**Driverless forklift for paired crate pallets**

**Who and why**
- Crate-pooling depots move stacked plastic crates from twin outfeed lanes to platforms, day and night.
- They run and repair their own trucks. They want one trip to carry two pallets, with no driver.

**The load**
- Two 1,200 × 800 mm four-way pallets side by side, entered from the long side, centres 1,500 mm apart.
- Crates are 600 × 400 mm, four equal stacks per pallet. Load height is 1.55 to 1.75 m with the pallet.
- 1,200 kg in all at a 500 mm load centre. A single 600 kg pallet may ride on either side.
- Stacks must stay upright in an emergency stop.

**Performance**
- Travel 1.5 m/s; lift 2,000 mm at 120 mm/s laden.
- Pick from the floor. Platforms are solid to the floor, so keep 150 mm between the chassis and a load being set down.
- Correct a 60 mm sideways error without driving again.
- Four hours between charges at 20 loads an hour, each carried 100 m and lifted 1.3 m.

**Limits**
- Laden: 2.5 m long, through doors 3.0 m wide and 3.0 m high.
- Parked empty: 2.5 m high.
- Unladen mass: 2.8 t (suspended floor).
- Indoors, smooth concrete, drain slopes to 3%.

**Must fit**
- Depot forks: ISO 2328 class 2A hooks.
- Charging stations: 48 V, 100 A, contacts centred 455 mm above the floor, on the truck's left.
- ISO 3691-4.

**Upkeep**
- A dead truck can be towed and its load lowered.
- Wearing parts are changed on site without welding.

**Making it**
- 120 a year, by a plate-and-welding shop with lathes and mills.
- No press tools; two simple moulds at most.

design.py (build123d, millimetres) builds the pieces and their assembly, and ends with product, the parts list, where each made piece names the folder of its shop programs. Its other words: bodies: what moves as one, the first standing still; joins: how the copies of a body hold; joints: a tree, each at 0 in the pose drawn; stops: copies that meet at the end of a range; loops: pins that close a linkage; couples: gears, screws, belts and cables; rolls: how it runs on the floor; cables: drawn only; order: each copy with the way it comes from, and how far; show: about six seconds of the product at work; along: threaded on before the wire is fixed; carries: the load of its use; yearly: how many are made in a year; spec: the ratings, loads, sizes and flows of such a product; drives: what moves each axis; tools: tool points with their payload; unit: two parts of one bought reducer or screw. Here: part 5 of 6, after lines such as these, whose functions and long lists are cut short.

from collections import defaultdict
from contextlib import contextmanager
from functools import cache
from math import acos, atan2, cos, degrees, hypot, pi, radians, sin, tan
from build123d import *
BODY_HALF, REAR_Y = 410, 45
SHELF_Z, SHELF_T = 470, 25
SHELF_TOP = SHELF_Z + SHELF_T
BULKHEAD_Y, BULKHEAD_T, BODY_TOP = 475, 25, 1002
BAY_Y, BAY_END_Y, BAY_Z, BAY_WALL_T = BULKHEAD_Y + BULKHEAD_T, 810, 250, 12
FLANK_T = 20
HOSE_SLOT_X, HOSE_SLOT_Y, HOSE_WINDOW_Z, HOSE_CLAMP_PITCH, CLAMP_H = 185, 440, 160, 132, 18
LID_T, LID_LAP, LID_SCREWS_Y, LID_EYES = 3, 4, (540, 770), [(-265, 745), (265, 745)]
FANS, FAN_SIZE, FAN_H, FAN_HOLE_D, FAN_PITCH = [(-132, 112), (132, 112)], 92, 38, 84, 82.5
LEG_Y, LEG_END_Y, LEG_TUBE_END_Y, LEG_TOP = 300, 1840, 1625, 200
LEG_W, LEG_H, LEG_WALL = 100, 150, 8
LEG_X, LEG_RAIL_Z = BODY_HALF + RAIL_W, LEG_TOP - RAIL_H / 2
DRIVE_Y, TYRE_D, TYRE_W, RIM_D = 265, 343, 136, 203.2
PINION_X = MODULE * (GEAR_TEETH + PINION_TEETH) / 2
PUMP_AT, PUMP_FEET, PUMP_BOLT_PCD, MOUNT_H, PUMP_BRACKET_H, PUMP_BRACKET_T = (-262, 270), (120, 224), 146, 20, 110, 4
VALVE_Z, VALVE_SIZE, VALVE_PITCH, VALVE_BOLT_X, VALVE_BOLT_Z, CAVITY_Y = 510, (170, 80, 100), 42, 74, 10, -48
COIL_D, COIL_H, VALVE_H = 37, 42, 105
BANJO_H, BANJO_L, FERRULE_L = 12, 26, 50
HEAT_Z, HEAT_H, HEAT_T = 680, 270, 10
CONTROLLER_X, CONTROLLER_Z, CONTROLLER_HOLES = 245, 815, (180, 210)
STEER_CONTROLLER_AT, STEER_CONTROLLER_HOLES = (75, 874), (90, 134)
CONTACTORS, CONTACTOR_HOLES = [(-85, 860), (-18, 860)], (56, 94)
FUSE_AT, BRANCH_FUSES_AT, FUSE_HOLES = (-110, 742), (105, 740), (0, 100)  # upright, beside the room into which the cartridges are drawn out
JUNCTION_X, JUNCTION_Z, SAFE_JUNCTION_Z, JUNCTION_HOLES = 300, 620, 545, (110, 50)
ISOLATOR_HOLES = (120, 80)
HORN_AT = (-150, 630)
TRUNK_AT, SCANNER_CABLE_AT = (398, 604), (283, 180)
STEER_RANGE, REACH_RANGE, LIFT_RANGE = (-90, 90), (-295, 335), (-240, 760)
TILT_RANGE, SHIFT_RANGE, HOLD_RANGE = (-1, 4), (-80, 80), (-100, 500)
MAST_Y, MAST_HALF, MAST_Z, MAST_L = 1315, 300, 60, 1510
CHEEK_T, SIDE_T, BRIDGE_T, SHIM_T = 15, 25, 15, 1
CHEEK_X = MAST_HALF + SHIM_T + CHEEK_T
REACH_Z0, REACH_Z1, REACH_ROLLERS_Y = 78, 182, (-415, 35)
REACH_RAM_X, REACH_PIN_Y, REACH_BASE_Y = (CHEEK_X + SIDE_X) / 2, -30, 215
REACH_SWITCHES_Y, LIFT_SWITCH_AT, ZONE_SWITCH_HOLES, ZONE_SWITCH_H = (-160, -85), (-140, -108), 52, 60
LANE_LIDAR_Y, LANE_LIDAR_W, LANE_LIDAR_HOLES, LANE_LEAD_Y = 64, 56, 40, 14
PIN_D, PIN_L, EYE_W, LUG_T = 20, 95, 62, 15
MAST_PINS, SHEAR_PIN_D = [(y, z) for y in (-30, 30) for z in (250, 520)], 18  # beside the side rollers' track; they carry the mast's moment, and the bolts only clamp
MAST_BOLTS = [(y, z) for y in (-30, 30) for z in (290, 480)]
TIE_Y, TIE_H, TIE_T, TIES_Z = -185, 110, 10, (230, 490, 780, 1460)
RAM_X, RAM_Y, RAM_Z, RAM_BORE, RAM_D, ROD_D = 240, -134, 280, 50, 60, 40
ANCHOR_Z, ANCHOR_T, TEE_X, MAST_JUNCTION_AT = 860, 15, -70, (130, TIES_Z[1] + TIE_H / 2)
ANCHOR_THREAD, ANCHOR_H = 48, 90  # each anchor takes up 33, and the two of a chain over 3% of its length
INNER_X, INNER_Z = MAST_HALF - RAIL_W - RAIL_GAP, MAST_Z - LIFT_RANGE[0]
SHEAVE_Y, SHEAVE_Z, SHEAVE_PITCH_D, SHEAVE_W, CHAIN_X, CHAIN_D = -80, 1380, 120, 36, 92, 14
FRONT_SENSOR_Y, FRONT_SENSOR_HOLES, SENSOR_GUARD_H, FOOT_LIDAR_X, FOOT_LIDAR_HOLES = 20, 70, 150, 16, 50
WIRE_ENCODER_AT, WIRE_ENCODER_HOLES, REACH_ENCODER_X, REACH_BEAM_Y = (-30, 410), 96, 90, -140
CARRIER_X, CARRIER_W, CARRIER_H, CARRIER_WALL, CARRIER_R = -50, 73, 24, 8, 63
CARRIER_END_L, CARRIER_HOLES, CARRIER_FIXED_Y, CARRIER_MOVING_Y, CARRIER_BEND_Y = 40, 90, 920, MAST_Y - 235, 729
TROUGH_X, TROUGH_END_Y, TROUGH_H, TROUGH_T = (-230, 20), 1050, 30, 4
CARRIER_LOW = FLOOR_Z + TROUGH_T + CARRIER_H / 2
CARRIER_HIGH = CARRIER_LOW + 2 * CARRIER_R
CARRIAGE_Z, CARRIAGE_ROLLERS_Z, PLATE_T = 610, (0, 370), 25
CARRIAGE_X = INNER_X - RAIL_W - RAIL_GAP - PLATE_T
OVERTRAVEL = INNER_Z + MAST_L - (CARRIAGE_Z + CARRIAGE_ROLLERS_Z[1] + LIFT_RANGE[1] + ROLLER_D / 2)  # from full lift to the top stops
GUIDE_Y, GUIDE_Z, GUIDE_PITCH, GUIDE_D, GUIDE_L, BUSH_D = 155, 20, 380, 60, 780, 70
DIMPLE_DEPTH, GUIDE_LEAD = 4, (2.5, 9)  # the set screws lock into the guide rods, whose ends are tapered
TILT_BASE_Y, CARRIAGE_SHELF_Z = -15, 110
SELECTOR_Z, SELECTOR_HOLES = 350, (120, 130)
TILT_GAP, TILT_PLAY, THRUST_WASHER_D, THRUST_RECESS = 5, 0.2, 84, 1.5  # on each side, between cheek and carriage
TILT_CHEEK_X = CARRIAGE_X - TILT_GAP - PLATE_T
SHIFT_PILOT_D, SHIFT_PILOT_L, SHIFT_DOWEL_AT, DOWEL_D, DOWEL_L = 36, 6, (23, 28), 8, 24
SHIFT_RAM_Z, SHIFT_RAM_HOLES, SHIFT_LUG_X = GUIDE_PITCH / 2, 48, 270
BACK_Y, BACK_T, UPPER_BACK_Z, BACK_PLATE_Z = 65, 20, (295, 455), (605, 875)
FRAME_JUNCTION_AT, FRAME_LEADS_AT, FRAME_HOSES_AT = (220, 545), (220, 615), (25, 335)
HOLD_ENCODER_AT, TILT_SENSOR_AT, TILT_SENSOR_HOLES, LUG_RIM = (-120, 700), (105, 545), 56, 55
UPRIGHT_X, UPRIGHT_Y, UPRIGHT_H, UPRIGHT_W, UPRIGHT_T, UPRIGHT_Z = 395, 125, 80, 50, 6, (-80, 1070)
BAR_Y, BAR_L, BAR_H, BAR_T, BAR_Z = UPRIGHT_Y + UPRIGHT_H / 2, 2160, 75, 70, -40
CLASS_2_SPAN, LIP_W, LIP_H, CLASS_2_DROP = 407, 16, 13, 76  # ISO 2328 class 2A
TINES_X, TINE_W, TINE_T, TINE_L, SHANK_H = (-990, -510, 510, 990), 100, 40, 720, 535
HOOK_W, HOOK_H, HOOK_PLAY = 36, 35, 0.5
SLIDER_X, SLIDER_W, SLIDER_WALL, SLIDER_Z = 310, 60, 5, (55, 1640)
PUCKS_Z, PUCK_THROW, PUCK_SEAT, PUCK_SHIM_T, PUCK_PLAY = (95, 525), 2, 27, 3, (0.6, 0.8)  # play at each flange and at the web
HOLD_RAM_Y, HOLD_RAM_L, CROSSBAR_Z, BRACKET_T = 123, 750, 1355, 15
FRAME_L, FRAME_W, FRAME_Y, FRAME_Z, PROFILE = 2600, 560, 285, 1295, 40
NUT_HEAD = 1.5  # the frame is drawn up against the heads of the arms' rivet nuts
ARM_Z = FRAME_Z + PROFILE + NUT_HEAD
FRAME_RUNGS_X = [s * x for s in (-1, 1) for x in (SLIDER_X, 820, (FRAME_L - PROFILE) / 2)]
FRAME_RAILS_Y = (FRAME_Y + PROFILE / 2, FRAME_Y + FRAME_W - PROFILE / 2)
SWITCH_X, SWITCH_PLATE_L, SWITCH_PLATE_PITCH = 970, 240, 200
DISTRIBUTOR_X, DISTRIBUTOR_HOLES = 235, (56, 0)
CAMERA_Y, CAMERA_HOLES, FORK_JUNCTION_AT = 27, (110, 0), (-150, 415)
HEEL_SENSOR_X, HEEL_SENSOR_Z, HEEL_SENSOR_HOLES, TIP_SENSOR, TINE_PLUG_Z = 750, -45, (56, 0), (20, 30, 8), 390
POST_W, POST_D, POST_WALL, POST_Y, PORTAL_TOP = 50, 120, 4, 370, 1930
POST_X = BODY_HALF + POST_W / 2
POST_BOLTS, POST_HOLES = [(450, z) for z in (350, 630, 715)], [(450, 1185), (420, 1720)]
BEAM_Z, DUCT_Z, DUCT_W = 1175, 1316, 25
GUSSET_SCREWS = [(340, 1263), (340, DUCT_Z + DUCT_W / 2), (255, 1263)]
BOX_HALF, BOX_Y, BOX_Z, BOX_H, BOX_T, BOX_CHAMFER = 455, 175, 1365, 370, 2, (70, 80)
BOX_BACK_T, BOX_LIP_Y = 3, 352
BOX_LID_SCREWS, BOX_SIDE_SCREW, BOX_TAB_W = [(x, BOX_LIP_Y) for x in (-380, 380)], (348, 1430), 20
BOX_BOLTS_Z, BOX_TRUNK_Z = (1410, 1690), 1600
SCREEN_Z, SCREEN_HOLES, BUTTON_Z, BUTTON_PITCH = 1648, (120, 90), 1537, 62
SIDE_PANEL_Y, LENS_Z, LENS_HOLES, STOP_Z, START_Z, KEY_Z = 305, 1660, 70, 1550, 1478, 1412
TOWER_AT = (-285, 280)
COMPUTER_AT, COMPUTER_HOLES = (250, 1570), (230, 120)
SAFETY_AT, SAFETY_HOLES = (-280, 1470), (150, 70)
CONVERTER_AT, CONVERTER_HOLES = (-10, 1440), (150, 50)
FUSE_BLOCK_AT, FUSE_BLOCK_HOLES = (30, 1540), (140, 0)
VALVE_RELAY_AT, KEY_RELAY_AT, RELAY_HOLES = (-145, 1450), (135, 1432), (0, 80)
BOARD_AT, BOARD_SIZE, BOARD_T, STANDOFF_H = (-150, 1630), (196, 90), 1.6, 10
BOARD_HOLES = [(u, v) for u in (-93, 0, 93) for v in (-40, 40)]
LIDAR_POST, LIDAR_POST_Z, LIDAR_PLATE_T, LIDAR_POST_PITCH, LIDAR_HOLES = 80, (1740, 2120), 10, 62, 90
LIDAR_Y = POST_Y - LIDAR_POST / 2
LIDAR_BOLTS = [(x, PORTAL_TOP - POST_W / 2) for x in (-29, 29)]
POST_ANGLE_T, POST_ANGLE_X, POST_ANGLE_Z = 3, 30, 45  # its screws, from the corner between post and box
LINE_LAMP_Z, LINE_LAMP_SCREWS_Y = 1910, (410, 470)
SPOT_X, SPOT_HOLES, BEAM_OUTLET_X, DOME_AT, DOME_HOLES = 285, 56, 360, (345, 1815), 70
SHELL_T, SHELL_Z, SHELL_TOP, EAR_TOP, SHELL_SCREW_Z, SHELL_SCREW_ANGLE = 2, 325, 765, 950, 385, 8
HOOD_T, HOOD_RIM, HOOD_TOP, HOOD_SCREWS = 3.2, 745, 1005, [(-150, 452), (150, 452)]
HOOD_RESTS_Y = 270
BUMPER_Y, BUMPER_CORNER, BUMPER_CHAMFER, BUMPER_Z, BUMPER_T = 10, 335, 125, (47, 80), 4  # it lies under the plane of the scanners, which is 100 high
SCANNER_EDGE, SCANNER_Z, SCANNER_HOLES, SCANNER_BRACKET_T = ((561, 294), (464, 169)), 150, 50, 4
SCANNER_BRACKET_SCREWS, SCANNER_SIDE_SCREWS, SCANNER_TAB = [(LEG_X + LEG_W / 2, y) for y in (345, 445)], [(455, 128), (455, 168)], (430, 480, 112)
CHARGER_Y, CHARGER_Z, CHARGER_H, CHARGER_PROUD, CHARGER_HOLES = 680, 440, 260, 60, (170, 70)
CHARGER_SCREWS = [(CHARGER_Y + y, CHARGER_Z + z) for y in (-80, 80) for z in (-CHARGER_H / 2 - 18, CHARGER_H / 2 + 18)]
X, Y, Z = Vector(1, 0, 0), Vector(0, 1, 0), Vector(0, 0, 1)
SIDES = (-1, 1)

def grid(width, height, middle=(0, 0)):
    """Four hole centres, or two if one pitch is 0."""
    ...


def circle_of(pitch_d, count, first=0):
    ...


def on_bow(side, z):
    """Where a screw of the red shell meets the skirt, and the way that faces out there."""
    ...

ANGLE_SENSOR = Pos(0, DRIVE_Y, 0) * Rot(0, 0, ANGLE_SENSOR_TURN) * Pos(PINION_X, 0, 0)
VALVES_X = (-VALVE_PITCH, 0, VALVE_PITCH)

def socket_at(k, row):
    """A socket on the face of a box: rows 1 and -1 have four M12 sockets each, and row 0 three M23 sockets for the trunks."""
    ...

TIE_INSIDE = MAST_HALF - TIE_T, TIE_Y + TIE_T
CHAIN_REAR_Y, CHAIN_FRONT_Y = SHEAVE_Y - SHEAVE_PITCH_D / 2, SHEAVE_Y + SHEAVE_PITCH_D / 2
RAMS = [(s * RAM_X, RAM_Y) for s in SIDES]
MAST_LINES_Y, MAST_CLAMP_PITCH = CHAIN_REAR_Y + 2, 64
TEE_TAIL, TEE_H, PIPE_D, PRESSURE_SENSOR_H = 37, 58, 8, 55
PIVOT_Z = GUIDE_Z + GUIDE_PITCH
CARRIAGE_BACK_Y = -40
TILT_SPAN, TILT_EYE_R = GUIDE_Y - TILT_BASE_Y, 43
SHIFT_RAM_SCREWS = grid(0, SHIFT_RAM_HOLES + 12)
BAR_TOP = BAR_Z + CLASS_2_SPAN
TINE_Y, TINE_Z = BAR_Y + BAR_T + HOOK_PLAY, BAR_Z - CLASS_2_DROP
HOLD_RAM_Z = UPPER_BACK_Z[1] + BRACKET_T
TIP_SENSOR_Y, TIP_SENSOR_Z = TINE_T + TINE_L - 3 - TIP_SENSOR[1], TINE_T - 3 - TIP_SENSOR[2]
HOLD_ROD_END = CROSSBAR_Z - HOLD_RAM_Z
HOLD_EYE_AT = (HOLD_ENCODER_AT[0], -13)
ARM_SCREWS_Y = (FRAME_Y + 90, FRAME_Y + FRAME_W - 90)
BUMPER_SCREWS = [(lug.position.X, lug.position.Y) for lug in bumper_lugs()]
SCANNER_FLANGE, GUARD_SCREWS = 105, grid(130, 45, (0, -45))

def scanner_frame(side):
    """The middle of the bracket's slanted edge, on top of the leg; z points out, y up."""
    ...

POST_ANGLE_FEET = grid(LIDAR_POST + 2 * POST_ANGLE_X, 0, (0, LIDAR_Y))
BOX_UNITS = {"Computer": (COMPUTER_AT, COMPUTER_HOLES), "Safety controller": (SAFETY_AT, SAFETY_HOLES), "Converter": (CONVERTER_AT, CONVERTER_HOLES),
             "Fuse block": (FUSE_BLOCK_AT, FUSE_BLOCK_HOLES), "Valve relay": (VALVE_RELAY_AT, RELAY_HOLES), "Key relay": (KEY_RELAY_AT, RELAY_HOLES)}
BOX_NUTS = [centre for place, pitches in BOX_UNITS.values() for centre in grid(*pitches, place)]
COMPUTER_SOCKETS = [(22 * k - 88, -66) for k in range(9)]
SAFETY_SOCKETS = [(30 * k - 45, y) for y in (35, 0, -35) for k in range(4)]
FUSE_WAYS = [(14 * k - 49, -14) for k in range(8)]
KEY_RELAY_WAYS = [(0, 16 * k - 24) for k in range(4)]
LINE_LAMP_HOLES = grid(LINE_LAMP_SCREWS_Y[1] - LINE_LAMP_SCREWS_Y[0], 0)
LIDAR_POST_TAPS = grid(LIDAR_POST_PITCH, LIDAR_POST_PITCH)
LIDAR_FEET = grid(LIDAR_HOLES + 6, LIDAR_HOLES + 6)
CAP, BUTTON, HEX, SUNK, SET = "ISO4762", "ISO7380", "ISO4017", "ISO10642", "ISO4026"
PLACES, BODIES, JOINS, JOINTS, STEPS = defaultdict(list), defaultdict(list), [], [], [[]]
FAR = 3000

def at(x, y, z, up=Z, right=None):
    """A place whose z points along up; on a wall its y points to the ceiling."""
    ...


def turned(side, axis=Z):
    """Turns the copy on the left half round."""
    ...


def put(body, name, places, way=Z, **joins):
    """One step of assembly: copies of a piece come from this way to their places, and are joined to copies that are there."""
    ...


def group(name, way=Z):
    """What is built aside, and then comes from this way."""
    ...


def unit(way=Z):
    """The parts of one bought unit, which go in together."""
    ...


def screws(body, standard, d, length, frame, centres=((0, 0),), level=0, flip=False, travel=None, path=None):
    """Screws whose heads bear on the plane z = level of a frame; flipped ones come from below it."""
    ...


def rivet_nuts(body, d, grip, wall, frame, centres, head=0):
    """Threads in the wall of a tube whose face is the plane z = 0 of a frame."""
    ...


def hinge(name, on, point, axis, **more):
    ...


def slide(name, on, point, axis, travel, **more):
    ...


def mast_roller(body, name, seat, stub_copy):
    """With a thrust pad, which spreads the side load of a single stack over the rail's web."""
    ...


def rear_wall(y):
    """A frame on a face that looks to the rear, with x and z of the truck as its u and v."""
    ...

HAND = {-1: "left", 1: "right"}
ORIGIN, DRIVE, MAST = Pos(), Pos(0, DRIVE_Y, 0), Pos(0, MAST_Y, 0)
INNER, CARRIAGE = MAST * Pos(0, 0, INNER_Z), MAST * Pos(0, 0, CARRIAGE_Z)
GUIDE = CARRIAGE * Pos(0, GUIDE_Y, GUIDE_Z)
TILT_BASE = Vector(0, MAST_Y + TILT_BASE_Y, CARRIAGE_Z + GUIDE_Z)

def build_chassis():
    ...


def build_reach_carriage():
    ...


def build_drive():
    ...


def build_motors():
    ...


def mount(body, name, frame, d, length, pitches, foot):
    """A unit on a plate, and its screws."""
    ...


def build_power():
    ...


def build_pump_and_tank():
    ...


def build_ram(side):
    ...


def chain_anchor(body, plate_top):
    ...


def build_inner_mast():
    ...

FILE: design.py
def build_carriage():
    body = "carriage"
    back = put(body, "Carriage back", CARRIAGE * Pos(0, CARRIAGE_BACK_Y, 0))
    for s in SIDES:
        put(body, "Tilt lug", at(s * (PIN_L - LUG_T) / 2, MAST_Y + CARRIAGE_BACK_Y, TILT_BASE.Z, Y, X), Y, weld=back)
    shelf = put(body, "Carriage shelf", CARRIAGE * Pos(0, 0, CARRIAGE_SHELF_Z), weld=back)
    plates = {s: put(body, "Carriage plate", CARRIAGE * Pos(s * (CARRIAGE_X + PLATE_T / 2), 0, 0), X * s, weld=[back, shelf]) for s in SIDES}
    put(body, "Carriage front", CARRIAGE * Pos(0, 50, 0), weld=list(plates.values()))
    seats = []
    for s in SIDES:
        for z, end in zip(CARRIAGE_ROLLERS_Z, ("lower", "upper")):
            seat = at(s * (CARRIAGE_X + PLATE_T), MAST_Y, CARRIAGE_Z + z, X * s)
            seats.append((f"{end} {HAND[s]} carriage roller", seat, put(body, "Roller stub", seat, X * s, weld=plates[s])))
    for s in SIDES:
        put(body, "Bush", at(s * (CARRIAGE_X + PLATE_T / 2), MAST_Y + GUIDE_Y, CARRIAGE_Z + PIVOT_Z, X), X * s, press=plates[s])
        put(body, "Grease nipple", CARRIAGE * Pos(s * (CARRIAGE_X + PLATE_T / 2), GUIDE_Y, PIVOT_Z + 60))
        chain_anchor(body, CARRIAGE * Pos(s * CHAIN_X, CHAIN_FRONT_Y, CARRIAGE_SHELF_Z + ANCHOR_T))
    for seat in seats:
        mast_roller(body, *seat)
    with unit(Y):
        put("tilt barrel", "Tilt barrel", at(*TILT_BASE, Y, X))
        put("tilt rod", "Tilt rod", at(*TILT_BASE, Y, X))
    put("tilt rod", "Grease nipple", GUIDE * Pos(0, 0, TILT_EYE_R))
    put(body, "Pin", at(*TILT_BASE - X * PIN_L / 2, X), [X * 96, Z * -400])
    screws(body, SET, 8, 16, at(0, TILT_BASE.Y + PIN_D / 2 + 16, TILT_BASE.Z, Y), grid(PIN_L - LUG_T, 0))
    mount(body, "Selector valve", rear_wall(MAST_Y + 50) * Pos(0, CARRIAGE_Z + SELECTOR_Z), 6, 25, SELECTOR_HOLES, 10)

def build_mast():
    body = "reach"
    with group("mast"):
        rails = [put(body, "Outer rail", MAST * Pos(-MAST_HALF, 0, MAST_Z) * turned(-1))]
        ties = [put(body, "Mast tie", MAST * Pos(0, 0, z), -Y, weld=rails) for z in TIES_Z]
        put(body, "Outer rail", MAST * Pos(MAST_HALF, 0, MAST_Z), Y, weld=ties)
        foot = put(body, "Ram foot plate", MAST * Pos(0, 0, RAM_Z), -Z, weld=ties[0])
        put(body, "Anchor plate", MAST * Pos(0, 0, ANCHOR_Z), weld=ties[2])
        put(body, "Hose bush", MAST * Pos(0, RAM_Y, RAM_Z), [Z * 45, Y * 600], press=foot)
        mount(body, "Mast line clamp", MAST * Pos(0, MAST_LINES_Y, ANCHOR_Z + ANCHOR_T), 6, 30, (MAST_CLAMP_PITCH, 0), CLAMP_H)
        put(body, "Hose tee", MAST * Pos(TEE_X, RAM_Y, RAM_Z), [Z * 45, Y * 600])
        put(body, "Pressure sensor", MAST * Pos(TEE_X, RAM_Y, RAM_Z + TEE_H), [Z * 20, Y * 600])
        put(body, "Zone switch", switch := MAST * Pos(*LIFT_SWITCH_AT, RAM_Z), [Z * 20, Y * 600])  # it sees the inner tie while the forks are 310 to 545 high
        screws(body, CAP, 5, 16, switch, grid(ZONE_SWITCH_HOLES, 0), 6)
        for s, name in zip(SIDES, ("Safe module", "Junction box")):
            mount(body, name, at(s * MAST_JUNCTION_AT[0], MAST_Y + TIE_INSIDE[1], MAST_JUNCTION_AT[1], Y), 6, 16, (JUNCTION_HOLES[0], 0), 6)
        for s in SIDES:
            build_ram(s)
            chain_anchor(body, MAST * Pos(s * CHAIN_X, CHAIN_REAR_Y, ANCHOR_Z + ANCHOR_T))
        with group("inner mast"):
            build_inner_mast()
        screws("lift", CAP, 12, 70, INNER, RAMS, MAST_L)
        with group("carriage", -Z):
            build_carriage()
    for k, s in enumerate(SIDES, 1):
        cheek = at(s * CHEEK_X, MAST_Y, 0, X * s)
        put(body, "Mast shim", MAST * Pos(s * (MAST_HALF + SHIM_T / 2), 0, 0), Y)
        screws(body, HEX, 12, 30, cheek, MAST_BOLTS)
        put(body, "Shear pin", [cheek * Pos(y, z) for y, z in MAST_PINS], X * s, press=[f"Reach cheek-{k}", f"Outer rail-{k}"])
        guard = MAST * Pos(s * REACH_RAM_X, FRONT_SENSOR_Y, REACH_Z1)
        cover = put(body, "Sensor guard", guard * Pos(0, 0, SENSOR_GUARD_H * (s < 0)) * turned(s, Y), Y)
        put(body, "Lead bush", guard * Pos(0, LANE_LEAD_Y - FRONT_SENSOR_Y, 4), [Z * 30, Y * 600], press=cover)
        screws(body, CAP, 8, 16, guard, grid(0, FRONT_SENSOR_HOLES), 4)
        put(body, "Foot lidar", eye := guard * Pos(s * FOOT_LIDAR_X, 0, SENSOR_GUARD_H - 4) * Rot(180, 0, 0), Y)
        screws(body, BUTTON, 5, 12, eye, grid(0, FOOT_LIDAR_HOLES), -4, flip=True)
    mount(body, "Wire encoder", at(-CHEEK_X, MAST_Y + WIRE_ENCODER_AT[0], WIRE_ENCODER_AT[1], -X), 6, 16, (WIRE_ENCODER_HOLES, 0), 5)
    slide("lift", "reach", (0, MAST_Y, INNER_Z), Z, LIFT_RANGE, after={"reach": REACH_RANGE[1]})  # the wide frame goes down only ahead of the legs
    slide("carriage", "lift", (0, MAST_Y, CARRIAGE_Z), Z, (LIFT_RANGE[0], LIFT_RANGE[1] + OVERTRAVEL))


def build_wide_frame():
    on = lambda x, y, z, up=Z, right=None: GUIDE * at(x, y, z, up, right)
    with group("tilt cheeks", Y):
        with unit():
            case = put("tilt", "Shift barrel", ram := on(-TILT_CHEEK_X, 0, SHIFT_RAM_Z, X))
            put("shift", "Shift rod", ram)
        for s in SIDES:
            put("tilt", "Dowel", on(s * TILT_CHEEK_X, s * SHIFT_DOWEL_AT[0], SHIFT_RAM_Z + SHIFT_DOWEL_AT[1], X), X * s, press=case)
            put("tilt", "Tilt cheek", on(s * (TILT_CHEEK_X + PLATE_T / 2), 0, 0) * turned(s), X * s)
            put("tilt", "Thrust washer", on(s * (TILT_CHEEK_X + PLATE_T - THRUST_RECESS), 0, GUIDE_PITCH, X * s), X * s)
    body = "shift"
    with group("wide frame", Y):
        upper = put(body, "Upper back bar", on(0, BACK_Y, 0))
        lugs = {s: put(body, "Shift lug", on(s * (SHIFT_LUG_X + PLATE_T / 2), 0, 0), -Y, weld=upper) for s in SIDES}
        lower = put(body, "Lower back bar", on(0, BACK_Y, 0), Y, weld=list(lugs.values()))
        put(body, "Hold ram bracket", on(0, 0, UPPER_BACK_Z[1]), weld=upper)
        uprights = [put(body, "Upright", on(s * UPRIGHT_X, UPRIGHT_Y, 0) * turned(s), Y, weld=[upper, lower]) for s in SIDES]
        plate = put(body, "Back plate", on(0, BACK_Y + BACK_T, 0), -Y, weld=[*uprights, upper])
        put(body, "Upper fork bar", on(0, BAR_Y, BAR_TOP), Y, weld=uprights)
        put(body, "Lower fork bar", on(0, BAR_Y, BAR_Z), Y, weld=uprights)
        for s in SIDES:
            put(body, "Bush", [on(s * (SHIFT_LUG_X + PLATE_T / 2), 0, z, X) for z in (0, GUIDE_PITCH)], X * s, press=lugs[s])
            for z, out in ((-LUG_RIM, -Z), (GUIDE_PITCH + LUG_RIM, Z)):
                put(body, "Grease nipple", on(s * (SHIFT_LUG_X + PLATE_T / 2), 0, z, out), out)
        put(body, "Hose bush", on(0, BACK_Y, 0, -Y) * Pos(*FRAME_HOSES_AT), -Y, press=upper)
        put(body, "Cable bush", on(0, BACK_Y + BACK_T - 8, 0, -Y) * Pos(*FRAME_LEADS_AT), -Y, press=plate)
        mount(body, "Junction box", on(0, BACK_Y + BACK_T - 8, 0, -Y) * Pos(*FRAME_JUNCTION_AT), 6, 12, (JUNCTION_HOLES[0], 0), 6)
        mount(body, "Junction box", on(FORK_JUNCTION_AT[0], BACK_Y + BACK_T, FORK_JUNCTION_AT[1], Y), 6, 20, (JUNCTION_HOLES[0], 0), 6)
        mount(body, "Tilt sensor", on(0, BACK_Y + BACK_T - 8, 0, -Y) * Pos(*TILT_SENSOR_AT), 6, 12, (TILT_SENSOR_HOLES, 0), 6)
        mount(body, "Wire encoder", on(HOLD_ENCODER_AT[0], BACK_Y + BACK_T, HOLD_ENCODER_AT[1], Y), 6, 12, (WIRE_ENCODER_HOLES, 0), 5)
    put("tilt", "Guide rod", [on(0, 0, z, X) * turned(s) for s, z in zip(SIDES, (0, GUIDE_PITCH))], X)
    for s in SIDES:  # the cheeks are screwed on only when the rods have lined them up
        screws("tilt", CAP, 8, 40, on(s * (TILT_CHEEK_X + PLATE_T), 0, SHIFT_RAM_Z, X * s), SHIFT_RAM_SCREWS)
    cheeks, head = grid(2 * TILT_CHEEK_X + PLATE_T, 0), GUIDE_D / 2 - DIMPLE_DEPTH + 20
    screws("tilt", SET, 12, 20, GUIDE, cheeks, GUIDE_PITCH + head)
    screws("tilt", SET, 12, 20, GUIDE, cheeks, -head, flip=True)
    screws(body, CAP, 12, 45, on(SHIFT_LUG_X + PLATE_T, 0, SHIFT_RAM_Z, X))
    for x in sorted(TINES_X, key=abs):
        with unit(X if x > 0 else -X):
            put(body, "Tine", tine := on(x, TINE_Y, TINE_Z))
            put(body, "Tip sensor", tine * Pos(0, TIP_SENSOR_Y, TIP_SENSOR_Z))
    screws(body, BUTTON, 8, 35, GUIDE, [(x, BAR_Y + BAR_T - LIP_W / 2) for x in TINES_X], BAR_TOP + HOOK_H - LIP_H + 1)
    put(body, "Pallet camera", camera := on(0, BAR_Y + CAMERA_Y, BAR_Z + BAR_H), Y)
    screws(body, CAP, 6, 20, camera, grid(*CAMERA_HOLES), 6)
    for s in SIDES:
        mount(body, "Heel sensor", on(s * HEEL_SENSOR_X, BAR_Y + BAR_T, BAR_TOP + HEEL_SENSOR_Z, Y), 6, 20, HEEL_SENSOR_HOLES, 6)
    pivot = on(0, 0, GUIDE_PITCH).position
    hinge("tilt", "carriage", pivot, X, range=list(TILT_RANGE))
    hinge("tilt barrel", "carriage", TILT_BASE, X, range=[-2, 2])
    slide("tilt rod", "tilt barrel", TILT_BASE, Y, (-7.5, 27.5))
    slide("shift", "tilt", pivot, X, SHIFT_RANGE)


def build_hold_down():
    body, on = "hold-down", lambda x, y, z, up=Z, right=None: GUIDE * at(x, y, z, up, right)
    with unit():
        put("shift", "Hold barrel", ram := on(0, HOLD_RAM_Y, HOLD_RAM_Z))
        put(body, "Hold rod", ram)
    screws("shift", CAP, 10, 30, ram, level=-BRACKET_T, flip=True)
    with group("sliders"):
        bar = put(body, "Crossbar", on(0, UPRIGHT_Y, CROSSBAR_Z))
        sliders = {s: put(body, "Slider", on(s * SLIDER_X, UPRIGHT_Y, 0) * turned(s), X * s, weld=bar) for s in SIDES}
        put(body, "Slider tie", on(0, UPRIGHT_Y - 16, SLIDER_Z[1] - 85), weld=list(sliders.values()))
        put(body, "Slider tie", on(0, UPRIGHT_Y + 24, 1090), -Z, weld=list(sliders.values()))
        arms = {}
        for s in SIDES:
            put(body, "Slider cap", on(s * SLIDER_X, UPRIGHT_Y, SLIDER_Z[1]), weld=sliders[s])
            arms[s] = put(body, "Arm", on(s * SLIDER_X, UPRIGHT_Y + SLIDER_W / 2, ARM_Z), Y, weld=sliders[s])
        put(body, "Wire eye", on(HOLD_EYE_AT[0], UPRIGHT_Y + HOLD_EYE_AT[1], CROSSBAR_Z, -Z), -Z)
        for s in SIDES:
            put(body, "Distributor", box := on(s * DISTRIBUTOR_X, UPRIGHT_Y, CROSSBAR_Z + SLIDER_W), Y)
            screws(body, CAP, 5, 10, box, grid(*DISTRIBUTOR_HOLES), 4)
            face = on(s * (SLIDER_X + SLIDER_W / 2), UPRIGHT_Y, 0, X * s)
            rivet_nuts(body, 8, SLIDER_WALL, arms[s], on(s * SLIDER_X, 0, ARM_Z, -Z), [(0, -y) for y in ARM_SCREWS_Y], NUT_HEAD)
            rivet_nuts(body, 10, SLIDER_WALL, sliders[s], face, [(0, z) for z in PUCKS_Z])
            put(body, "Puck shim", [face * Pos(0, z) for z in PUCKS_Z], X * s)
            put(body, "Puck", [face * Pos(0, z - PUCK_THROW, PUCK_SHIM_T) for z in PUCKS_Z], X * s)
            put(body, "Washer M10", [face * Pos(0, z, PUCK_SHIM_T + PUCK_SEAT) for z in PUCKS_Z], X * s)
            screws(body, CAP, 10, 50, face, [(0, z) for z in PUCKS_Z], PUCK_SHIM_T + PUCK_SEAT + 2)
    screws(body, CAP, 10, 20, ram, level=HOLD_ROD_END + SLIDER_WALL)
    middle, top = FRAME_Z + PROFILE / 2, FRAME_Z + PROFILE
    with group("hold-down frame", Y):
        rails = [put(body, "Frame rail", on(0, FRAME_RAILS_Y[0], middle))]
        rungs = put(body, "Frame rung", [on(x, FRAME_Y + FRAME_W / 2, middle) for x in FRAME_RUNGS_X], Y)
        rails.append(put(body, "Frame rail", on(0, FRAME_RAILS_Y[1], middle), Y))
        for rail, y, inward in zip(rails, FRAME_RAILS_Y, (1, -1)):
            screws(body, BUTTON, 6, 60, on(0, y, middle, Y * -inward), [(x, 0) for x in FRAME_RUNGS_X], PROFILE / 2)
            for s in SIDES:
                plate = on(s * SWITCH_X, y, top) * turned(inward)
                put(body, "Switch plate", plate)
                screws(body, CAP, 5, 20, plate, grid(SWITCH_PLATE_PITCH, 0), 8)
                put(body, "Load switch", plate * Pos(0, 55, 8))
                screws(body, CAP, 5, 16, plate, grid(56, 0, (0, 55)), flip=True)
                put(body, "Rail cap", on(s * FRAME_L / 2, y, middle, X * s), X * s, press=rail)
                put(body, "Pad", on(0, y, FRAME_Z) * turned(s), -Z, glue=rail)
        for rung, x in zip(rungs, FRAME_RUNGS_X):
            put(body, "Rung pad", on(x, FRAME_Y + FRAME_W / 2, FRAME_Z), -Z, glue=rung)
    screws(body, BUTTON, 8, 60, GUIDE, [(s * SLIDER_X, y) for s in SIDES for y in ARM_SCREWS_Y], FRAME_Z, flip=True)
    slide(body, "shift", ram.position, Z, HOLD_RANGE)


def build_covers():
    body = "chassis"
    with group("lid", [Z * 30, X * FAR]):
        put(body, "Battery lid", Pos(0, 0, BODY_TOP))
        put(body, "Lid eye", [Pos(x, y, BODY_TOP + LID_T) for x, y in LID_EYES])
        put(body, "Lock nut M6", [at(x, y, BODY_TOP, -Z) for x, y in LID_EYES], -Z)
    screws(body, BUTTON, 6, 12, ORIGIN, [(s * (BODY_HALF - FLANK_T / 2), y) for s in SIDES for y in LID_SCREWS_Y], BODY_TOP + LID_T)
    put(body, "Hood", ORIGIN, [Z * 2, Y * -FAR])
    put(body, "Washer M6", [Pos(x, y, HOOD_TOP) for x, y in HOOD_SCREWS])
    screws(body, BUTTON, 6, 16, ORIGIN, HOOD_SCREWS, HOOD_TOP + 1.6)
    with group("shell", -Y):
        shell = put(body, "Red shell", ORIGIN)
        for x, y, turn in ((-BODY_HALF, HOOD_RESTS_Y, -90), (0, REAR_Y, 0), (BODY_HALF, HOOD_RESTS_Y, 90)):
            put(body, "Hood rest", Pos(x, y, HOOD_RIM - 0.5) * Rot(0, 0, turn), weld=shell)
    for s in SIDES:
        point, out = on_bow(s, SHELL_SCREW_Z)
        screws(body, BUTTON, 6, 16, at(*point, out), level=SHELL_T)
    with group("bumper", -Y):
        strip = put(body, "Bumper band", ORIGIN)
        put(body, "Bumper top", Pos(0, 0, BUMPER_Z[1]), weld=strip)
        put(body, "Safety edge", Pos(0, 0, BUMPER_Z[0]), -Y, glue=strip)
    screws(body, BUTTON, 8, 20, ORIGIN, BUMPER_SCREWS, BUMPER_Z[1] + BUMPER_T)
    for s in SIDES:
        frame = scanner_frame(s)
        out, eye = frame.z_axis.direction, frame * Pos(0, SCANNER_Z - LEG_TOP)
        with group(f"{HAND[s]} scanner", [Z * 5, Vector(s, -1, 0) * 1500]):
            put(body, f"{HAND[s].title()} scanner bracket", ORIGIN)
            put(body, "Scanner guard", frame, out)
            screws(body, BUTTON, 6, 16, frame, GUARD_SCREWS, 3)
            put(body, "Lock nut M6", [frame * Pos(u, v, -SCANNER_BRACKET_T) * Rot(180, 0, 0) for u, v in GUARD_SCREWS], -out)
            with unit(out):
                put(body, "Scanner", eye)
                put(body, "Scanner lamp", eye)
            screws(body, CAP, 5, 12, eye, grid(SCANNER_HOLES, 0, (0, -20)), -SCANNER_BRACKET_T, flip=True)
        screws(body, BUTTON, 8, 12, ORIGIN, [(s * x, y) for x, y in SCANNER_BRACKET_SCREWS], LEG_TOP + SCANNER_BRACKET_T)
        screws(body, BUTTON, 8, 12, at(s * (LEG_X + LEG_W), 0, 0, X * s), [(s * y, z) for y, z in SCANNER_SIDE_SCREWS], SCANNER_BRACKET_T)
    frame = at(-BODY_HALF, CHARGER_Y, CHARGER_Z, -X)
    with group("charger", -X):
        housing = put(body, "Charger housing", frame)
        for s in SIDES:
            put(body, "Charger cheek", frame * Pos(s * 108.5, 0, 0), Y * -s, weld=housing)
        with unit(-X):
            put(body, "Charging block", face := frame * Pos(0, 15, CHARGER_PROUD))
            put(body, "Charging contact", [face * Pos(0, y) for y in (-22, 22)])
        screws(body, CAP, 6, 16, face, grid(*CHARGER_HOLES), -3, flip=True)
    screws(body, BUTTON, 6, 16, frame, [(y - CHARGER_Y, z - CHARGER_Z) for y, z in CHARGER_SCREWS], 3)
    mount(body, "Isolator", at(BODY_HALF, CHARGER_Y, CHARGER_Z, X), 6, 20, ISOLATOR_HOLES, 6)


def panel(name, frame, thickness=BOX_T):
    out = frame.z_axis.direction
    put("chassis", name, frame, out)
    put("chassis", "Panel nut", frame * Pos(0, 0, -thickness - 6), -out)
    STEPS[-1][-1]["travel"] = 60


def build_portal():
    body, rear = "chassis", rear_wall(POST_Y)
    with group("portal"):
        top = put(body, "Top beam", Pos(0, POST_Y, PORTAL_TOP - POST_W / 2))
        posts = [put(body, "Left post", Pos(-POST_X, POST_Y + POST_D / 2, 0), -X, weld=top)]
        bars = [put(body, "Middle beam", Pos(0, POST_Y, BEAM_Z), X, weld=posts), put(body, "Upper rail", Pos(0, POST_Y, DUCT_Z), X, weld=posts)]
        posts.append(put(body, "Right post", Pos(POST_X, POST_Y + POST_D / 2, 0), X, weld=[top, *bars]))
        put(body, "Dome plate", Pos(0, POST_Y + 2 * POST_WALL, 0), -Y, weld=[top, posts[1]])
        for s, post_copy in zip(SIDES, posts):
            put(body, "Post cap", Pos(s * POST_X, POST_Y + POST_D / 2, PORTAL_TOP - 3), weld=post_copy)
        rivet_nuts(body, 8, POST_WALL, top, rear, LIDAR_BOLTS)
        put(body, "Lead bush", rear * Pos(0, PORTAL_TOP - POST_W / 2), -Y, press=top)
        rivet_nuts(body, 5, POST_WALL, top, rear, grid(SPOT_HOLES, 0, (SPOT_X, PORTAL_TOP - POST_W / 2)))
        for s, post_copy in zip(SIDES, posts):
            put(body, "Cable bush", at(s * BEAM_OUTLET_X, POST_Y + POST_D / 2, PORTAL_TOP - POST_W, -Z), -Z, press=top)
            put(body, "Cable bush", at(s * BODY_HALF, POST_Y + POST_D / 2, DOME_AT[1], X * -s), [X * -s * 30, Y * FAR], press=post_copy)
            in_beam, in_rail = [[(s * x, z) for x, z in GUSSET_SCREWS if (z > DUCT_Z) == upper] for upper in (False, True)]
            rivet_nuts(body, 6, POST_WALL, post_copy, rear, [(s * POST_X, z) for z in BOX_BOLTS_Z])
            rivet_nuts(body, 6, POST_WALL, post_copy, at(s * (BODY_HALF + POST_W), 0, LINE_LAMP_Z, X * s), [(s * y, 0) for y in LINE_LAMP_SCREWS_Y])
            rivet_nuts(body, 8, POST_WALL, bars[0], rear, in_beam)
            put(body, "Gusset", Pos(0, POST_Y - 2, 0) * turned(s), -Y)
            screws(body, BUTTON, 8, 20, rear, in_beam, 4)
            screws(body, BUTTON, 8, 12, rear, in_rail, 4)
    for s in SIDES:
        screws(body, CAP, 12, 20, at(s * (BODY_HALF + POST_WALL), 0, 0, X * s), [(s * y, z) for y, z in POST_BOLTS])
        put(body, "Cable bush", at(s * BODY_HALF, *TRUNK_AT, X * -s), [X * -s * 40, Z * 60], press=posts[s > 0])
    back = rear_wall(POST_Y - BOX_BACK_T)
    with group("electronics", -Y):
        wall = put(body, "Box back", ORIGIN)
        put(body, "Clinch nut M5", [at(x, POST_Y, z, Y) for x, z in BOX_NUTS], Y, press=wall)
        for up, level in ((Z, BOX_Z), (-Z, BOX_Z + BOX_H)):
            put(body, "Clinch nut M5", [at(x, y, level + up.Z * (BOX_T + BOX_BACK_T), up) for x, y in BOX_LID_SCREWS], [up * 20, Y * -FAR], press=wall)
        for s in SIDES:
            put(body, "Clinch nut M5", at(s * (BOX_HALF - BOX_T - BOX_BACK_T), *BOX_SIDE_SCREW, X * -s), [X * -s * 20, Y * -FAR], press=wall)
        for name, (place, pitches) in BOX_UNITS.items():
            mount(body, name, back * Pos(*place), 5, 10, pitches, 4)
        board = back * Pos(*BOARD_AT)
        put(body, "Board spacer", [board * Pos(u, v) for u, v in BOARD_HOLES], -Y)
        put(body, "Output board", board * Pos(0, 0, STANDOFF_H), -Y)
        screws(body, CAP, 3, 6, board, BOARD_HOLES, STANDOFF_H + BOARD_T)
    screws(body, CAP, 6, 16, back, [(s * POST_X, z) for s in SIDES for z in BOX_BOLTS_Z])
    for s in SIDES:
        put(body, "Cable bush", back * Pos(s * (POST_X - 2), BOX_TRUNK_Z), -Y, press=wall)
    with group("box cover", -Y):
        cover, face = put(body, "Box cover", ORIGIN), rear_wall(BOX_Y)
        lid = put(body, "Box top", Pos(0, 0, BOX_Z + BOX_H - BOX_T), weld=cover)
        put(body, "Clinch nut M5", [at(x, y, BOX_Z + BOX_H - BOX_T, -Z) for x, y in POST_ANGLE_FEET], -Z, press=lid)
        put(body, "Box bottom", Pos(0, 0, BOX_Z), -Z, weld=cover)
        for s in SIDES:
            put(body, "Amber lamp", lens := at(s * BOX_HALF, SIDE_PANEL_Y, LENS_Z, X * s), X * s)
            screws(body, CAP, 4, 10, lens, grid(0, LENS_HOLES), -BOX_T, flip=True)
            panel("Stop button", at(s * BOX_HALF, SIDE_PANEL_Y, STOP_Z, X * s))
        panel("Green button", at(-BOX_HALF, SIDE_PANEL_Y, START_Z, -X))
        panel("Key switch", at(-BOX_HALF, SIDE_PANEL_Y, KEY_Z, -X))
        panel("Pendant socket", at(BOX_HALF, SIDE_PANEL_Y, KEY_Z, X))
        for k, name in enumerate(("Red button", "Metal button", "Green button"), -1):
            panel(name, face * Pos(k * BUTTON_PITCH, BUTTON_Z))
        panel("Tower lamp", Pos(*TOWER_AT, BOX_Z + BOX_H))
        with unit(-Y):
            bezel = put(body, "Screen bezel", screen := face * Pos(0, SCREEN_Z))
            put(body, "Screen glass", screen, glue=bezel)  # bonded by the panel's maker
        screws(body, CAP, 4, 10, screen, grid(*SCREEN_HOLES), -BOX_T, flip=True)
    screws(body, BUTTON, 5, 8, ORIGIN, BOX_LID_SCREWS, BOX_Z + BOX_H)
    screws(body, BUTTON, 5, 8, ORIGIN, BOX_LID_SCREWS, BOX_Z, flip=True)
    for s in SIDES:
        screws(body, BUTTON, 5, 8, at(s * BOX_HALF, *BOX_SIDE_SCREW, X * s))
    with group("lidar", -Y):
        put(body, "Lidar post", Pos(0, LIDAR_Y, LIDAR_POST_Z[0]))
        put(body, "Lidar plate", plate := Pos(0, LIDAR_Y, LIDAR_POST_Z[1]))
        screws(body, BUTTON, 6, 25, plate, LIDAR_POST_TAPS, LIDAR_PLATE_T)
        with unit():
            put(body, "Lidar", plate * Pos(0, 0, LIDAR_PLATE_T))
            put(body, "Lidar head", plate * Pos(0, 0, LIDAR_PLATE_T))
        screws(body, CAP, 5, 20, plate, LIDAR_FEET, flip=True)
    screws(body, CAP, 8, 100, rear, LIDAR_BOLTS, LIDAR_POST)
    for s in SIDES:
        put(body, "Post angle", corner := Pos(s * LIDAR_POST / 2, LIDAR_Y, BOX_Z + BOX_H) * turned(s), -Y)
        screws(body, BUTTON, 8, 16, corner * at(POST_ANGLE_T, 0, POST_ANGLE_Z, X))
    screws(body, BUTTON, 5, 8, ORIGIN, POST_ANGLE_FEET, BOX_Z + BOX_H + POST_ANGLE_T)
    for s in SIDES:
        lamp = at(s * (BODY_HALF + POST_W), sum(LINE_LAMP_SCREWS_Y) / 2, LINE_LAMP_Z, X * s)
        with unit(X * s):
            case = put(body, "Line lamp", lamp)
            put(body, "Line lens", lamp, glue=case)  # sealed in by the lamp's maker
        screws(body, CAP, 6, 25, lamp, LINE_LAMP_HOLES, 12)
    with unit(-Y):
        case = put(body, "Spot lamp", lamp := rear * Pos(SPOT_X, PORTAL_TOP - POST_W / 2))
        put(body, "Spot lens", lamp, glue=case)  # sealed in by the lamp's maker
    screws(body, CAP, 5, 16, lamp, grid(SPOT_HOLES, 0), 4)
    with unit(-Y):
        put(body, "Dome", dome := rear_wall(POST_Y + 2 * POST_WALL) * Pos(*DOME_AT))
        put(body, "Dome window", dome)
    screws(body, CAP, 5, 12, dome, grid(0, DOME_HOLES), 6)


for build in (build_chassis, build_reach_carriage, build_drive, build_power, build_motors, build_pump_and_tank, build_mast, build_wide_frame, build_hold_down, build_portal, build_covers):
    build()


# ---------------------------------------------------------------- chains, hoses and cables
CABLES = []
CHAIN, HOSE, PLUS, MINUS, LEAD = "blackened steel", "black rubber", "#b8321e rubber", "black rubber", "#4a4c50 rubber"


def run(d, finish, *way):
    """A cable along corners, rounded to a little over three diameters. A body's name, or another radius, holds for the corners after it."""
    body, radius, corners, through = "chassis", 3.3 * d, [], []
    for item in way:
        if isinstance(item, str):
            body = item
        elif isinstance(item, (int, float)):
            radius = item
        else:
            corners.append((body, Vector(item), radius))
    legs = [(b[1] - a[1]).normalized() for a, b in zip(corners, corners[1:])]
    for (body, corner, radius), back, on in zip(corners, legs[:1] + legs, legs + legs[-1:]):
        reach = radius * tan(acos(min(back.dot(on), 1)) / 2)
        for point, heading in ((corner - back * reach, back), (corner + on * reach, on)):
            if not through or (point - Vector(through[-1][1])).length > 0.5:
                through.append([body, [round(c, 1) for c in point], [round(c, 3) for c in heading]])
    CABLES.append({"d": d, "finish": finish, "through": through})


SHEAVE_TOP = INNER_Z + SHEAVE_Z + SHEAVE_PITCH_D / 2
DOWN_REAR, DOWN_FRONT, ANCHOR_EYE = MAST_Y + CHAIN_REAR_Y, MAST_Y + CHAIN_FRONT_Y, ANCHOR_T + ANCHOR_H
STUD_Y, PHASE_Z, BUS_Z = BULKHEAD_Y - HEAT_T - 70, CONTROLLER_Z - 60, CONTROLLER_Z + 65
SOCKET_Y, SLOT_Y = BULKHEAD_Y - 38, HOSE_SLOT_Y - 8
GUIDE_AT = GUIDE.position
CAMERA_PLUG = GUIDE_AT.Y + BAR_Y + CAMERA_Y - 30, GUIDE_AT.Z + BAR_Z + BAR_H + 45
POST_LANES = {-1: [(0, -5.5), (-6, 3), (1.5, 7), (7, 1.5), (7.5, -3.5)], 1: [(0, 0), *circle_of(15, 8)]}  # the cables side by side in the bushes of each post
# The lines to the mast: hose, lead, Ethernet, hose and lift hose, with their x in the bulkhead, in the energy chain and on the mast
REACH_LINES = [(-209, 21, 12.4), (-199, 11, 3.5), (-189, 1.5, -4.3), (-178, -9, -12.4), (-164, -21, TEE_X)]


def junction(side, k, row, y, level=JUNCTION_Z):
    """A socket of a junction box in the drive housing, counted from the middle of the truck, and the corner before it."""
    u, v = socket_at(k, row)
    return [(side * (JUNCTION_X + u), out, level + v) for out in (SOCKET_Y, y)]


def safe_junction(side, k, row, y):
    """The same on the safe modules below them, which carry only the stop circuit."""
    return junction(side, k, row, y, SAFE_JUNCTION_Z)


def mast_socket(side, k, row, y=1206):
    """The same on the mast, whose safe module is on the left and junction box on the right."""
    u, v = socket_at(k, row)
    return [(side * (MAST_JUNCTION_AT[0] + u), out, MAST_JUNCTION_AT[1] + v) for out in (MAST_Y + TIE_INSIDE[1] + 38, y)]


def box_plugs(place, sockets, height):
    """The sockets of a unit in the control box."""
    return [(place[0] + u, POST_Y - BOX_BACK_T - height, place[1] + v) for u, v in sockets]


def into(plug, level=245):
    return (plug[0], level, plug[2]), plug


def into_box(side, lane, level):
    """From inside a post into the control box."""
    across, up = POST_LANES[side][lane]
    return [(side * (POST_X - 2 - up), y, BOX_TRUNK_Z + across) for y in (412 + across, level)]


def up_post(side, lane, level=270):
    """From the drive housing through the flank, up a post and into the control box."""
    across, up = POST_LANES[side][lane]
    return [(side * x, TRUNK_AT[0] + across, TRUNK_AT[1] + up) for x in (378, 445 - up)] + into_box(side, lane, level)


def hose_end(banjo, bend):
    """The tip of a banjo, and the corner at which its hose may turn: past the straight ferrule and so much of the bend."""
    return [(banjo * Pos(BANJO_L + length, 0, BANJO_H)).position for length in (0, FERRULE_L + bend)]


def carrier_bend(x):
    """The rolling bend of the energy chain, from its lower run to its upper one."""
    return [CARRIER_R, (x, CARRIER_BEND_Y - CARRIER_R, CARRIER_LOW), (x, CARRIER_BEND_Y - CARRIER_R, CARRIER_HIGH), "reach"]


def reach_line(k, top):
    """The k-th line to the mast, from a height over the shelf: through shelf and bulkhead, along the trough, back through the energy chain, and to the foot of the mast."""
    down, lane, x = REACH_LINES[k]
    lane, turn_y = CARRIER_X + lane, TROUGH_END_Y - 12 * (k + 1)
    return [(down, SLOT_Y, top), (down, SLOT_Y, HOSE_WINDOW_Z), 60, (down, 560, HOSE_WINDOW_Z), (down, 680, CARRIER_LOW), (lane - down) / 2, (down, turn_y, CARRIER_LOW),
            (lane, turn_y, CARRIER_LOW), *carrier_bend(lane), 40, (lane, CARRIER_MOVING_Y + CARRIER_END_L, CARRIER_HIGH), (x, MAST_Y + RAM_Y, CARRIER_HIGH)]


def over_sheave(k):
    """That line on from there: through its clamp, over the middle sheave and down into the carriage."""
    x, rear, front = REACH_LINES[k][2], DOWN_REAR + 2, DOWN_FRONT - 2
    return [(x, rear, ANCHOR_Z - 40), (x, rear, ANCHOR_Z + 40), "lift", SHEAVE_PITCH_D / 2 - 2, (x, rear, SHEAVE_TOP - 2), (x, front, SHEAVE_TOP - 2), "carriage", 28, (x, front, 765)]

def lay_power():
    plug_y, top, fuse_y = BAY_END_Y - BAY_WALL_T - 170, 968, STUD_Y + 32
    fuse_in, fuse_out = [(x, fuse_y, z) for x, z in grid(0, 60, FUSE_AT)]
    switch_in, link_in, link_out, switch_out = [(x, STUD_Y, z + up) for x, z in CONTACTORS for up in (-22, 22)]
    plus, minus = [{s: (s * (CONTROLLER_X + x), STUD_Y, BUS_Z) for s in SIDES} for x in (-30, 30)]
    isolator = lambda y, z: ((BODY_HALF + 20, y, CHARGER_Z), (352, y, CHARGER_Z), (365, y, z))
    run(12, PLUS, *isolator(CHARGER_Y + 8, 976), (25, CHARGER_Y + 8, 976))  # from the battery's plug to the isolator, and on to the fuse
    run(12, PLUS, *isolator(CHARGER_Y - 8, 976), (120, CHARGER_Y - 8, 976), (60, 580, 988), (-75, 580, 988), (-75, 520, top), (-75, 425, top), (-130, 425, 915), (-134, 421, 750), fuse_in)
    run(12, PLUS, fuse_out, (fuse_out[0], 392, 790), switch_in)
    run(12, PLUS, link_in, link_out)  # the two contactors are in series
    run(12, PLUS, switch_out, (-60, 390, 912), (-170, 390, 912), plus[-1])
    run(12, PLUS, switch_out, plus[1])
    for s, x, y in ((-1, -30, 380), (1, 10, 398)):
        run(12, MINUS, (x, plug_y, top), (x, y, top), (minus[s][0], STUD_Y, top), minus[s])
    control_out, control_in, steer_out, steer_in = [(x, fuse_y, z) for x, z in grid(24, 60, BRANCH_FUSES_AT)]
    stud_z, plug_z = STEER_CONTROLLER_AT[1] + 40, STEER_CONTROLLER_AT[1] - 35
    run(5, PLUS, switch_out, (5, 386, 862), (14, 398, 812), (108, 404, 805), steer_in)
    run(5, PLUS, steer_out, (138, 415, 725), (138, 408, 890), (STEER_CONTROLLER_AT[0] + 25, 410, stud_z))
    run(5, MINUS, minus[1], (262, 386, 945), (62, 405, 945), (STEER_CONTROLLER_AT[0] - 25, 410, stud_z))
    run(5, PLUS, fuse_out, (-86, 424, 776), (-72, 460, 790), (64, 460, 790), (74, 424, 776), control_in)  # it passes behind the cartridges
    relay_plus, relay_minus = box_plugs(KEY_RELAY_AT, grid(12, 0, KEY_RELAY_WAYS[0]), 70)  # the control supply runs straight to the two poles of the key relay's inlet
    run(5, PLUS, control_out, (96, 408, 690), (150, 408, 670), (350, 406, 670), *up_post(1, 1), *into(relay_plus, 232))
    run(5, MINUS, minus[1], (356, 390, 860), (356, 398, 680), *up_post(1, 3), *into(relay_minus, 238))
    for k in range(3):  # the phases of the drive motor and of the pump motor
        x, z, stud_x, stud_y = CONTROLLER_X - 40 + 40 * k, 705 - 13 * k, 28 - 28 * k, PUMP_AT[1] + 25 - 25 * k
        run(10, MINUS, (x, STUD_Y, PHASE_Z), (x, 390, z), (109, 390, z), (109, 140, z), (stud_x, 140, z), (stud_x, DRIVE_Y - 122, SHELF_TOP + 260))
        run(10, MINUS, (-x, STUD_Y, PHASE_Z), (-x, 390, z), (-135, 390, z), (-135, stud_y, z), (PUMP_AT[0] + 108, stud_y, 869))
    for finish, y in ((PLUS, CHARGER_Y - 8), (MINUS, CHARGER_Y + 8)):
        run(10, finish, (-BODY_HALF - CHARGER_PROUD, y, CHARGER_Z), (-362, y, CHARGER_Z), (-362, y, 974), (-85, y, 974))
    run(8, LEAD, (100, 410, plug_z), (100, 378, plug_z), (PINION_X, 362, 730), (PINION_X, DRIVE_Y + 62, 730))  # steering motor
    run(5, LEAD, (50, 410, plug_z), (50, 385, plug_z), (120, 345, 815), (PINION_X, 335, 770), (PINION_X, DRIVE_Y + 42, 770))  # its encoder
    run(5, LEAD, (252, STUD_Y, 825), (252, 362, 825), (60, 340, 888), (9, 330, 888), (9, DRIVE_Y + 40, 888))  # drive encoder
    run(5, LEAD, (-52, plug_y, top), (-52, 440, top), (-52, 372, 940), (-245, 372, 900), (-245, 372, 830), (-245, STUD_Y, 830))  # the battery's CAN
    run(5, LEAD, (-252, STUD_Y, 825), (-252, PUMP_AT[1] + 79.5, 825))  # pump motor's sensor


def lay_signals():
    plug_z, valve_z = STEER_CONTROLLER_AT[1] - 35, VALVE_Z + VALVE_SIZE[2] + COIL_H + 10
    run(5, LEAD, *junction(1, 2, 1, 414), (325, 380, 700), (325, 378, 825), (CONTROLLER_X, 376, 825), (CONTROLLER_X, STUD_Y, 825))  # CAN and key supply, from driver to driver
    run(5, LEAD, (238, STUD_Y, 825), (238, 372, 825), (180, 372, 860), (108, 385, 865), (108, 410, plug_z))
    run(5, LEAD, (42, 410, plug_z), (42, 378, plug_z), (-238, 376, 825), (-238, STUD_Y, 825))
    run(7, LEAD, *junction(1, 0, 0, 412), (230, 370, 625), (-150, 366, 650), (-235, 385, 625), *junction(-1, 0, 0, 412)[::-1])  # from box to box
    run(4, LEAD, *junction(-1, 0, 1, 420), (-228, 420, 643), (-215, 446, 633), (HORN_AT[0] - 36, 446, HORN_AT[1]))
    for k, x in enumerate(VALVES_X, 1):
        y = 385 - 5 * k
        run(4, LEAD, *junction(-1, k, 1, y), (-220, y, valve_z), (x, y, valve_z), (x, BULKHEAD_Y + CAVITY_Y - 32, valve_z))
    for s, (x, y), lane in zip(SIDES, FANS, (-160, 232)):  # along the shelf to the fans
        low, plug_z = SHELF_TOP + 5, SHELF_TOP + 25
        run(4, LEAD, *junction(s, 0, -1, 385), (s * 232, 378, 590), (lane, 372, low), (lane, 200, low), (x, 185, plug_z), (x, y + FAN_SIZE / 2, plug_z))


def lay_stop_circuit():
    (y, z), slot_y, edge_z = SCANNER_CABLE_AT, HOSE_SLOT_Y + 12, BUMPER_Z[0] + 16
    for s in SIDES:
        eye = scanner_frame(s) * Pos(0, SCANNER_Z - LEG_TOP)
        run(6, LEAD, *safe_junction(s, 0, -1, 410), (s * 224, 410, 529), (s * 224, slot_y, 529), (s * 200, slot_y, 505), (s * 200, slot_y, 235), (s * 365, y, z + 3), (s * 440, y, z + 3),
            (eye * Pos(0, 0, -25)).position, eye.position)
    run(4, LEAD, *safe_junction(-1, 0, 1, 418), (-226, 418, 568), (-226, slot_y, 568), (-185, slot_y, 545), (-185, slot_y, 225), (-365, y, z - 4), (-428, y, z - 4),
        (-440, 240, edge_z), (-490, 155, edge_z), (-465, 130, edge_z))  # safety edge
    run(4, LEAD, *safe_junction(-1, 2, 1, 419), *junction(-1, 2, -1, 419)[::-1])  # the safe bus, on into the mast's cable
    run(7, LEAD, *safe_junction(1, 0, 0, 392), (60, 380, 538), (-160, 380, 538), *safe_junction(-1, 0, 0, 396)[::-1])  # from box to box
    for k, (x, level) in enumerate(CONTACTORS):  # coils and mirror contacts, behind the cartridges
        y, low = 420 - 6 * k, 655 + 6 * k
        run(4, LEAD, *safe_junction(1, k, 1, y), (222, y, 575), (222, y, low), (150, 452, low), (x + 15, 452, low), (x + 15, 452, level - 38))
    run(5, LEAD, *safe_junction(1, 2, 1, 380), (366, 376, 600), (366, 376, 845), (130, 315, 845), (65, DRIVE_Y + 37.5, 845))  # brake
    run(5, LEAD, *safe_junction(1, 3, 1, 388), (376, 382, 575), (376, 382, 900), (60, 352, 900), (-9, 340, 888), (-9, DRIVE_Y + 40, 888))  # the drive encoder's second output
    plug = [(ANGLE_SENSOR * Pos(x, 0, SHELF_Z - 20)).position for x in (42, 30)]
    run(4, LEAD, *safe_junction(1, 2, -1, 402), (212, 402, 522), (212, slot_y + 10, 545), (160, slot_y + 10, 520), (160, slot_y + 10, SHELF_Z - 20), *plug)  # steering angle


def lay_portal():
    computer, safety = box_plugs(COMPUTER_AT, COMPUTER_SOCKETS, 75), box_plugs(SAFETY_AT, SAFETY_SOCKETS, 95)
    converter_in, converter_out = box_plugs(CONVERTER_AT, grid(90, 0, (0, -30)), 55)
    to_board, to_safety, to_mast, from_converter, to_computer, to_fans, from_key, to_drivers = box_plugs(FUSE_BLOCK_AT, FUSE_WAYS, 46)
    valve_relay, key_relay = box_plugs(VALVE_RELAY_AT, [(0, v) for v in (-20, 0, 20)], 70), box_plugs(KEY_RELAY_AT, KEY_RELAY_WAYS, 70)  # in, coil, out
    board = lambda u, v=-36: box_plugs(BOARD_AT, [(u, v)], STANDOFF_H + BOARD_T)[0]
    trunks = ((-1, 0, 10, junction, 2, 0, board(47)), (-1, 1, 7, safe_junction, 2, 0, safety[8]), (-1, 3, 5, junction, 3, -1, to_mast),
              (1, 0, 6, junction, 2, 0, computer[8]), (1, 2, 4, junction, 3, 1, to_drivers), (1, 8, 4, junction, 3, -1, to_fans))
    for s, lane, d, box, k, row, end in trunks:
        run(d, LEAD, *box(s, k, row, TRUNK_AT[0] + POST_LANES[s][lane][0]), *up_post(s, lane), *into(end, 232))
    for a, b in ((key_relay[2], converter_in), (key_relay[3], from_key), (converter_out, from_converter), (to_computer, computer[0]), (to_safety, safety[3]), (to_board, board(-66, 22)),
                 (board(-82, 22), valve_relay[0]), (safety[11], valve_relay[1]), (valve_relay[2], board(66, 22)), (computer[1], board(-20, 38)), (computer[2], safety[7]),
                 (computer[3], (0, BOX_Y + 32, SCREEN_Z)), *[((k * BUTTON_PITCH, BOX_Y + 42, BUTTON_Z), safety[6 + 4 * k]) for k in (-1, 0, 1)]):
        run(5, LEAD, *into(a)[::-1], *into(b))
    for s, level, end in ((-1, STOP_Z, safety[0]), (1, STOP_Z, safety[1]), (-1, START_Z, safety[4]), (-1, KEY_Z + 4, safety[9]), (-1, KEY_Z - 4, key_relay[1]),
                          (1, KEY_Z - 4, safety[5]), (1, KEY_Z + 4, computer[5])):
        run(5, LEAD, (s * (BOX_HALF - 42), SIDE_PANEL_Y, level), (s * (BOX_HALF - 66), SIDE_PANEL_Y, level), (s * 375, 255, level), *into(end))
    for s in SIDES:
        lamp_y = sum(LINE_LAMP_SCREWS_Y) / 2
        run(4, LEAD, (s * BOX_HALF, SIDE_PANEL_Y, LENS_Z), (s * 400, SIDE_PANEL_Y - 3, LENS_Z), (s * 370, 280, LENS_Z), *into(board(6 * s - 76), 280))  # amber lamps
        run(4, LEAD, (s * (BODY_HALF + POST_W), lamp_y, LINE_LAMP_Z), (s * 438, lamp_y, LINE_LAMP_Z), *into_box(s, 4, 285), *into(board(2 * s - 36), 285))
    top_z, middle = PORTAL_TOP - POST_W / 2, POST_Y + POST_D / 2
    run(4, LEAD, (SPOT_X, POST_Y, top_z), (SPOT_X, middle - 4, top_z), (BEAM_OUTLET_X, middle - 4, top_z), (BEAM_OUTLET_X, middle - 4, DOME_AT[1] + 5), (434, middle - 4, DOME_AT[1] + 5),
        *into_box(1, 6, 280), *into(board(-47.5), 280))
    run(4, LEAD, (DOME_AT[0], POST_Y + 8, DOME_AT[1]), (DOME_AT[0], middle - 4, DOME_AT[1]), (428, middle - 4, DOME_AT[1]), *into_box(1, 5, 275), *into(computer[6]))
    run(4, LEAD, (*TOWER_AT, BOX_Z + BOX_H - 42), (*TOWER_AT, 1660), *into(board(-59), 290))
    run(6, LEAD, (0, LIDAR_Y - 6, LIDAR_POST_Z[1] + 20), (0, LIDAR_Y - 6, top_z), (0, middle + 4, top_z), (BEAM_OUTLET_X, middle + 4, top_z), (BEAM_OUTLET_X, middle + 4, DOME_AT[1]),
        (440, middle + 4, DOME_AT[1]), *into_box(1, 7, 262), *into(computer[7], 226))  # lidar
    run(6, LEAD, *into(computer[4], 226)[::-1], *up_post(-1, 2, 262)[::-1], (-345, 376, 610), (-240, 372, 606), *reach_line(2, 612), *over_sheave(2),  # Ethernet to the pallet camera, slack for the side shift
        (REACH_LINES[2][2], 1365, 765), (-80, 1410, 735), "shift", (-35, 1525, 720), (20, 1580, CAMERA_PLUG[1]), (20, *CAMERA_PLUG))
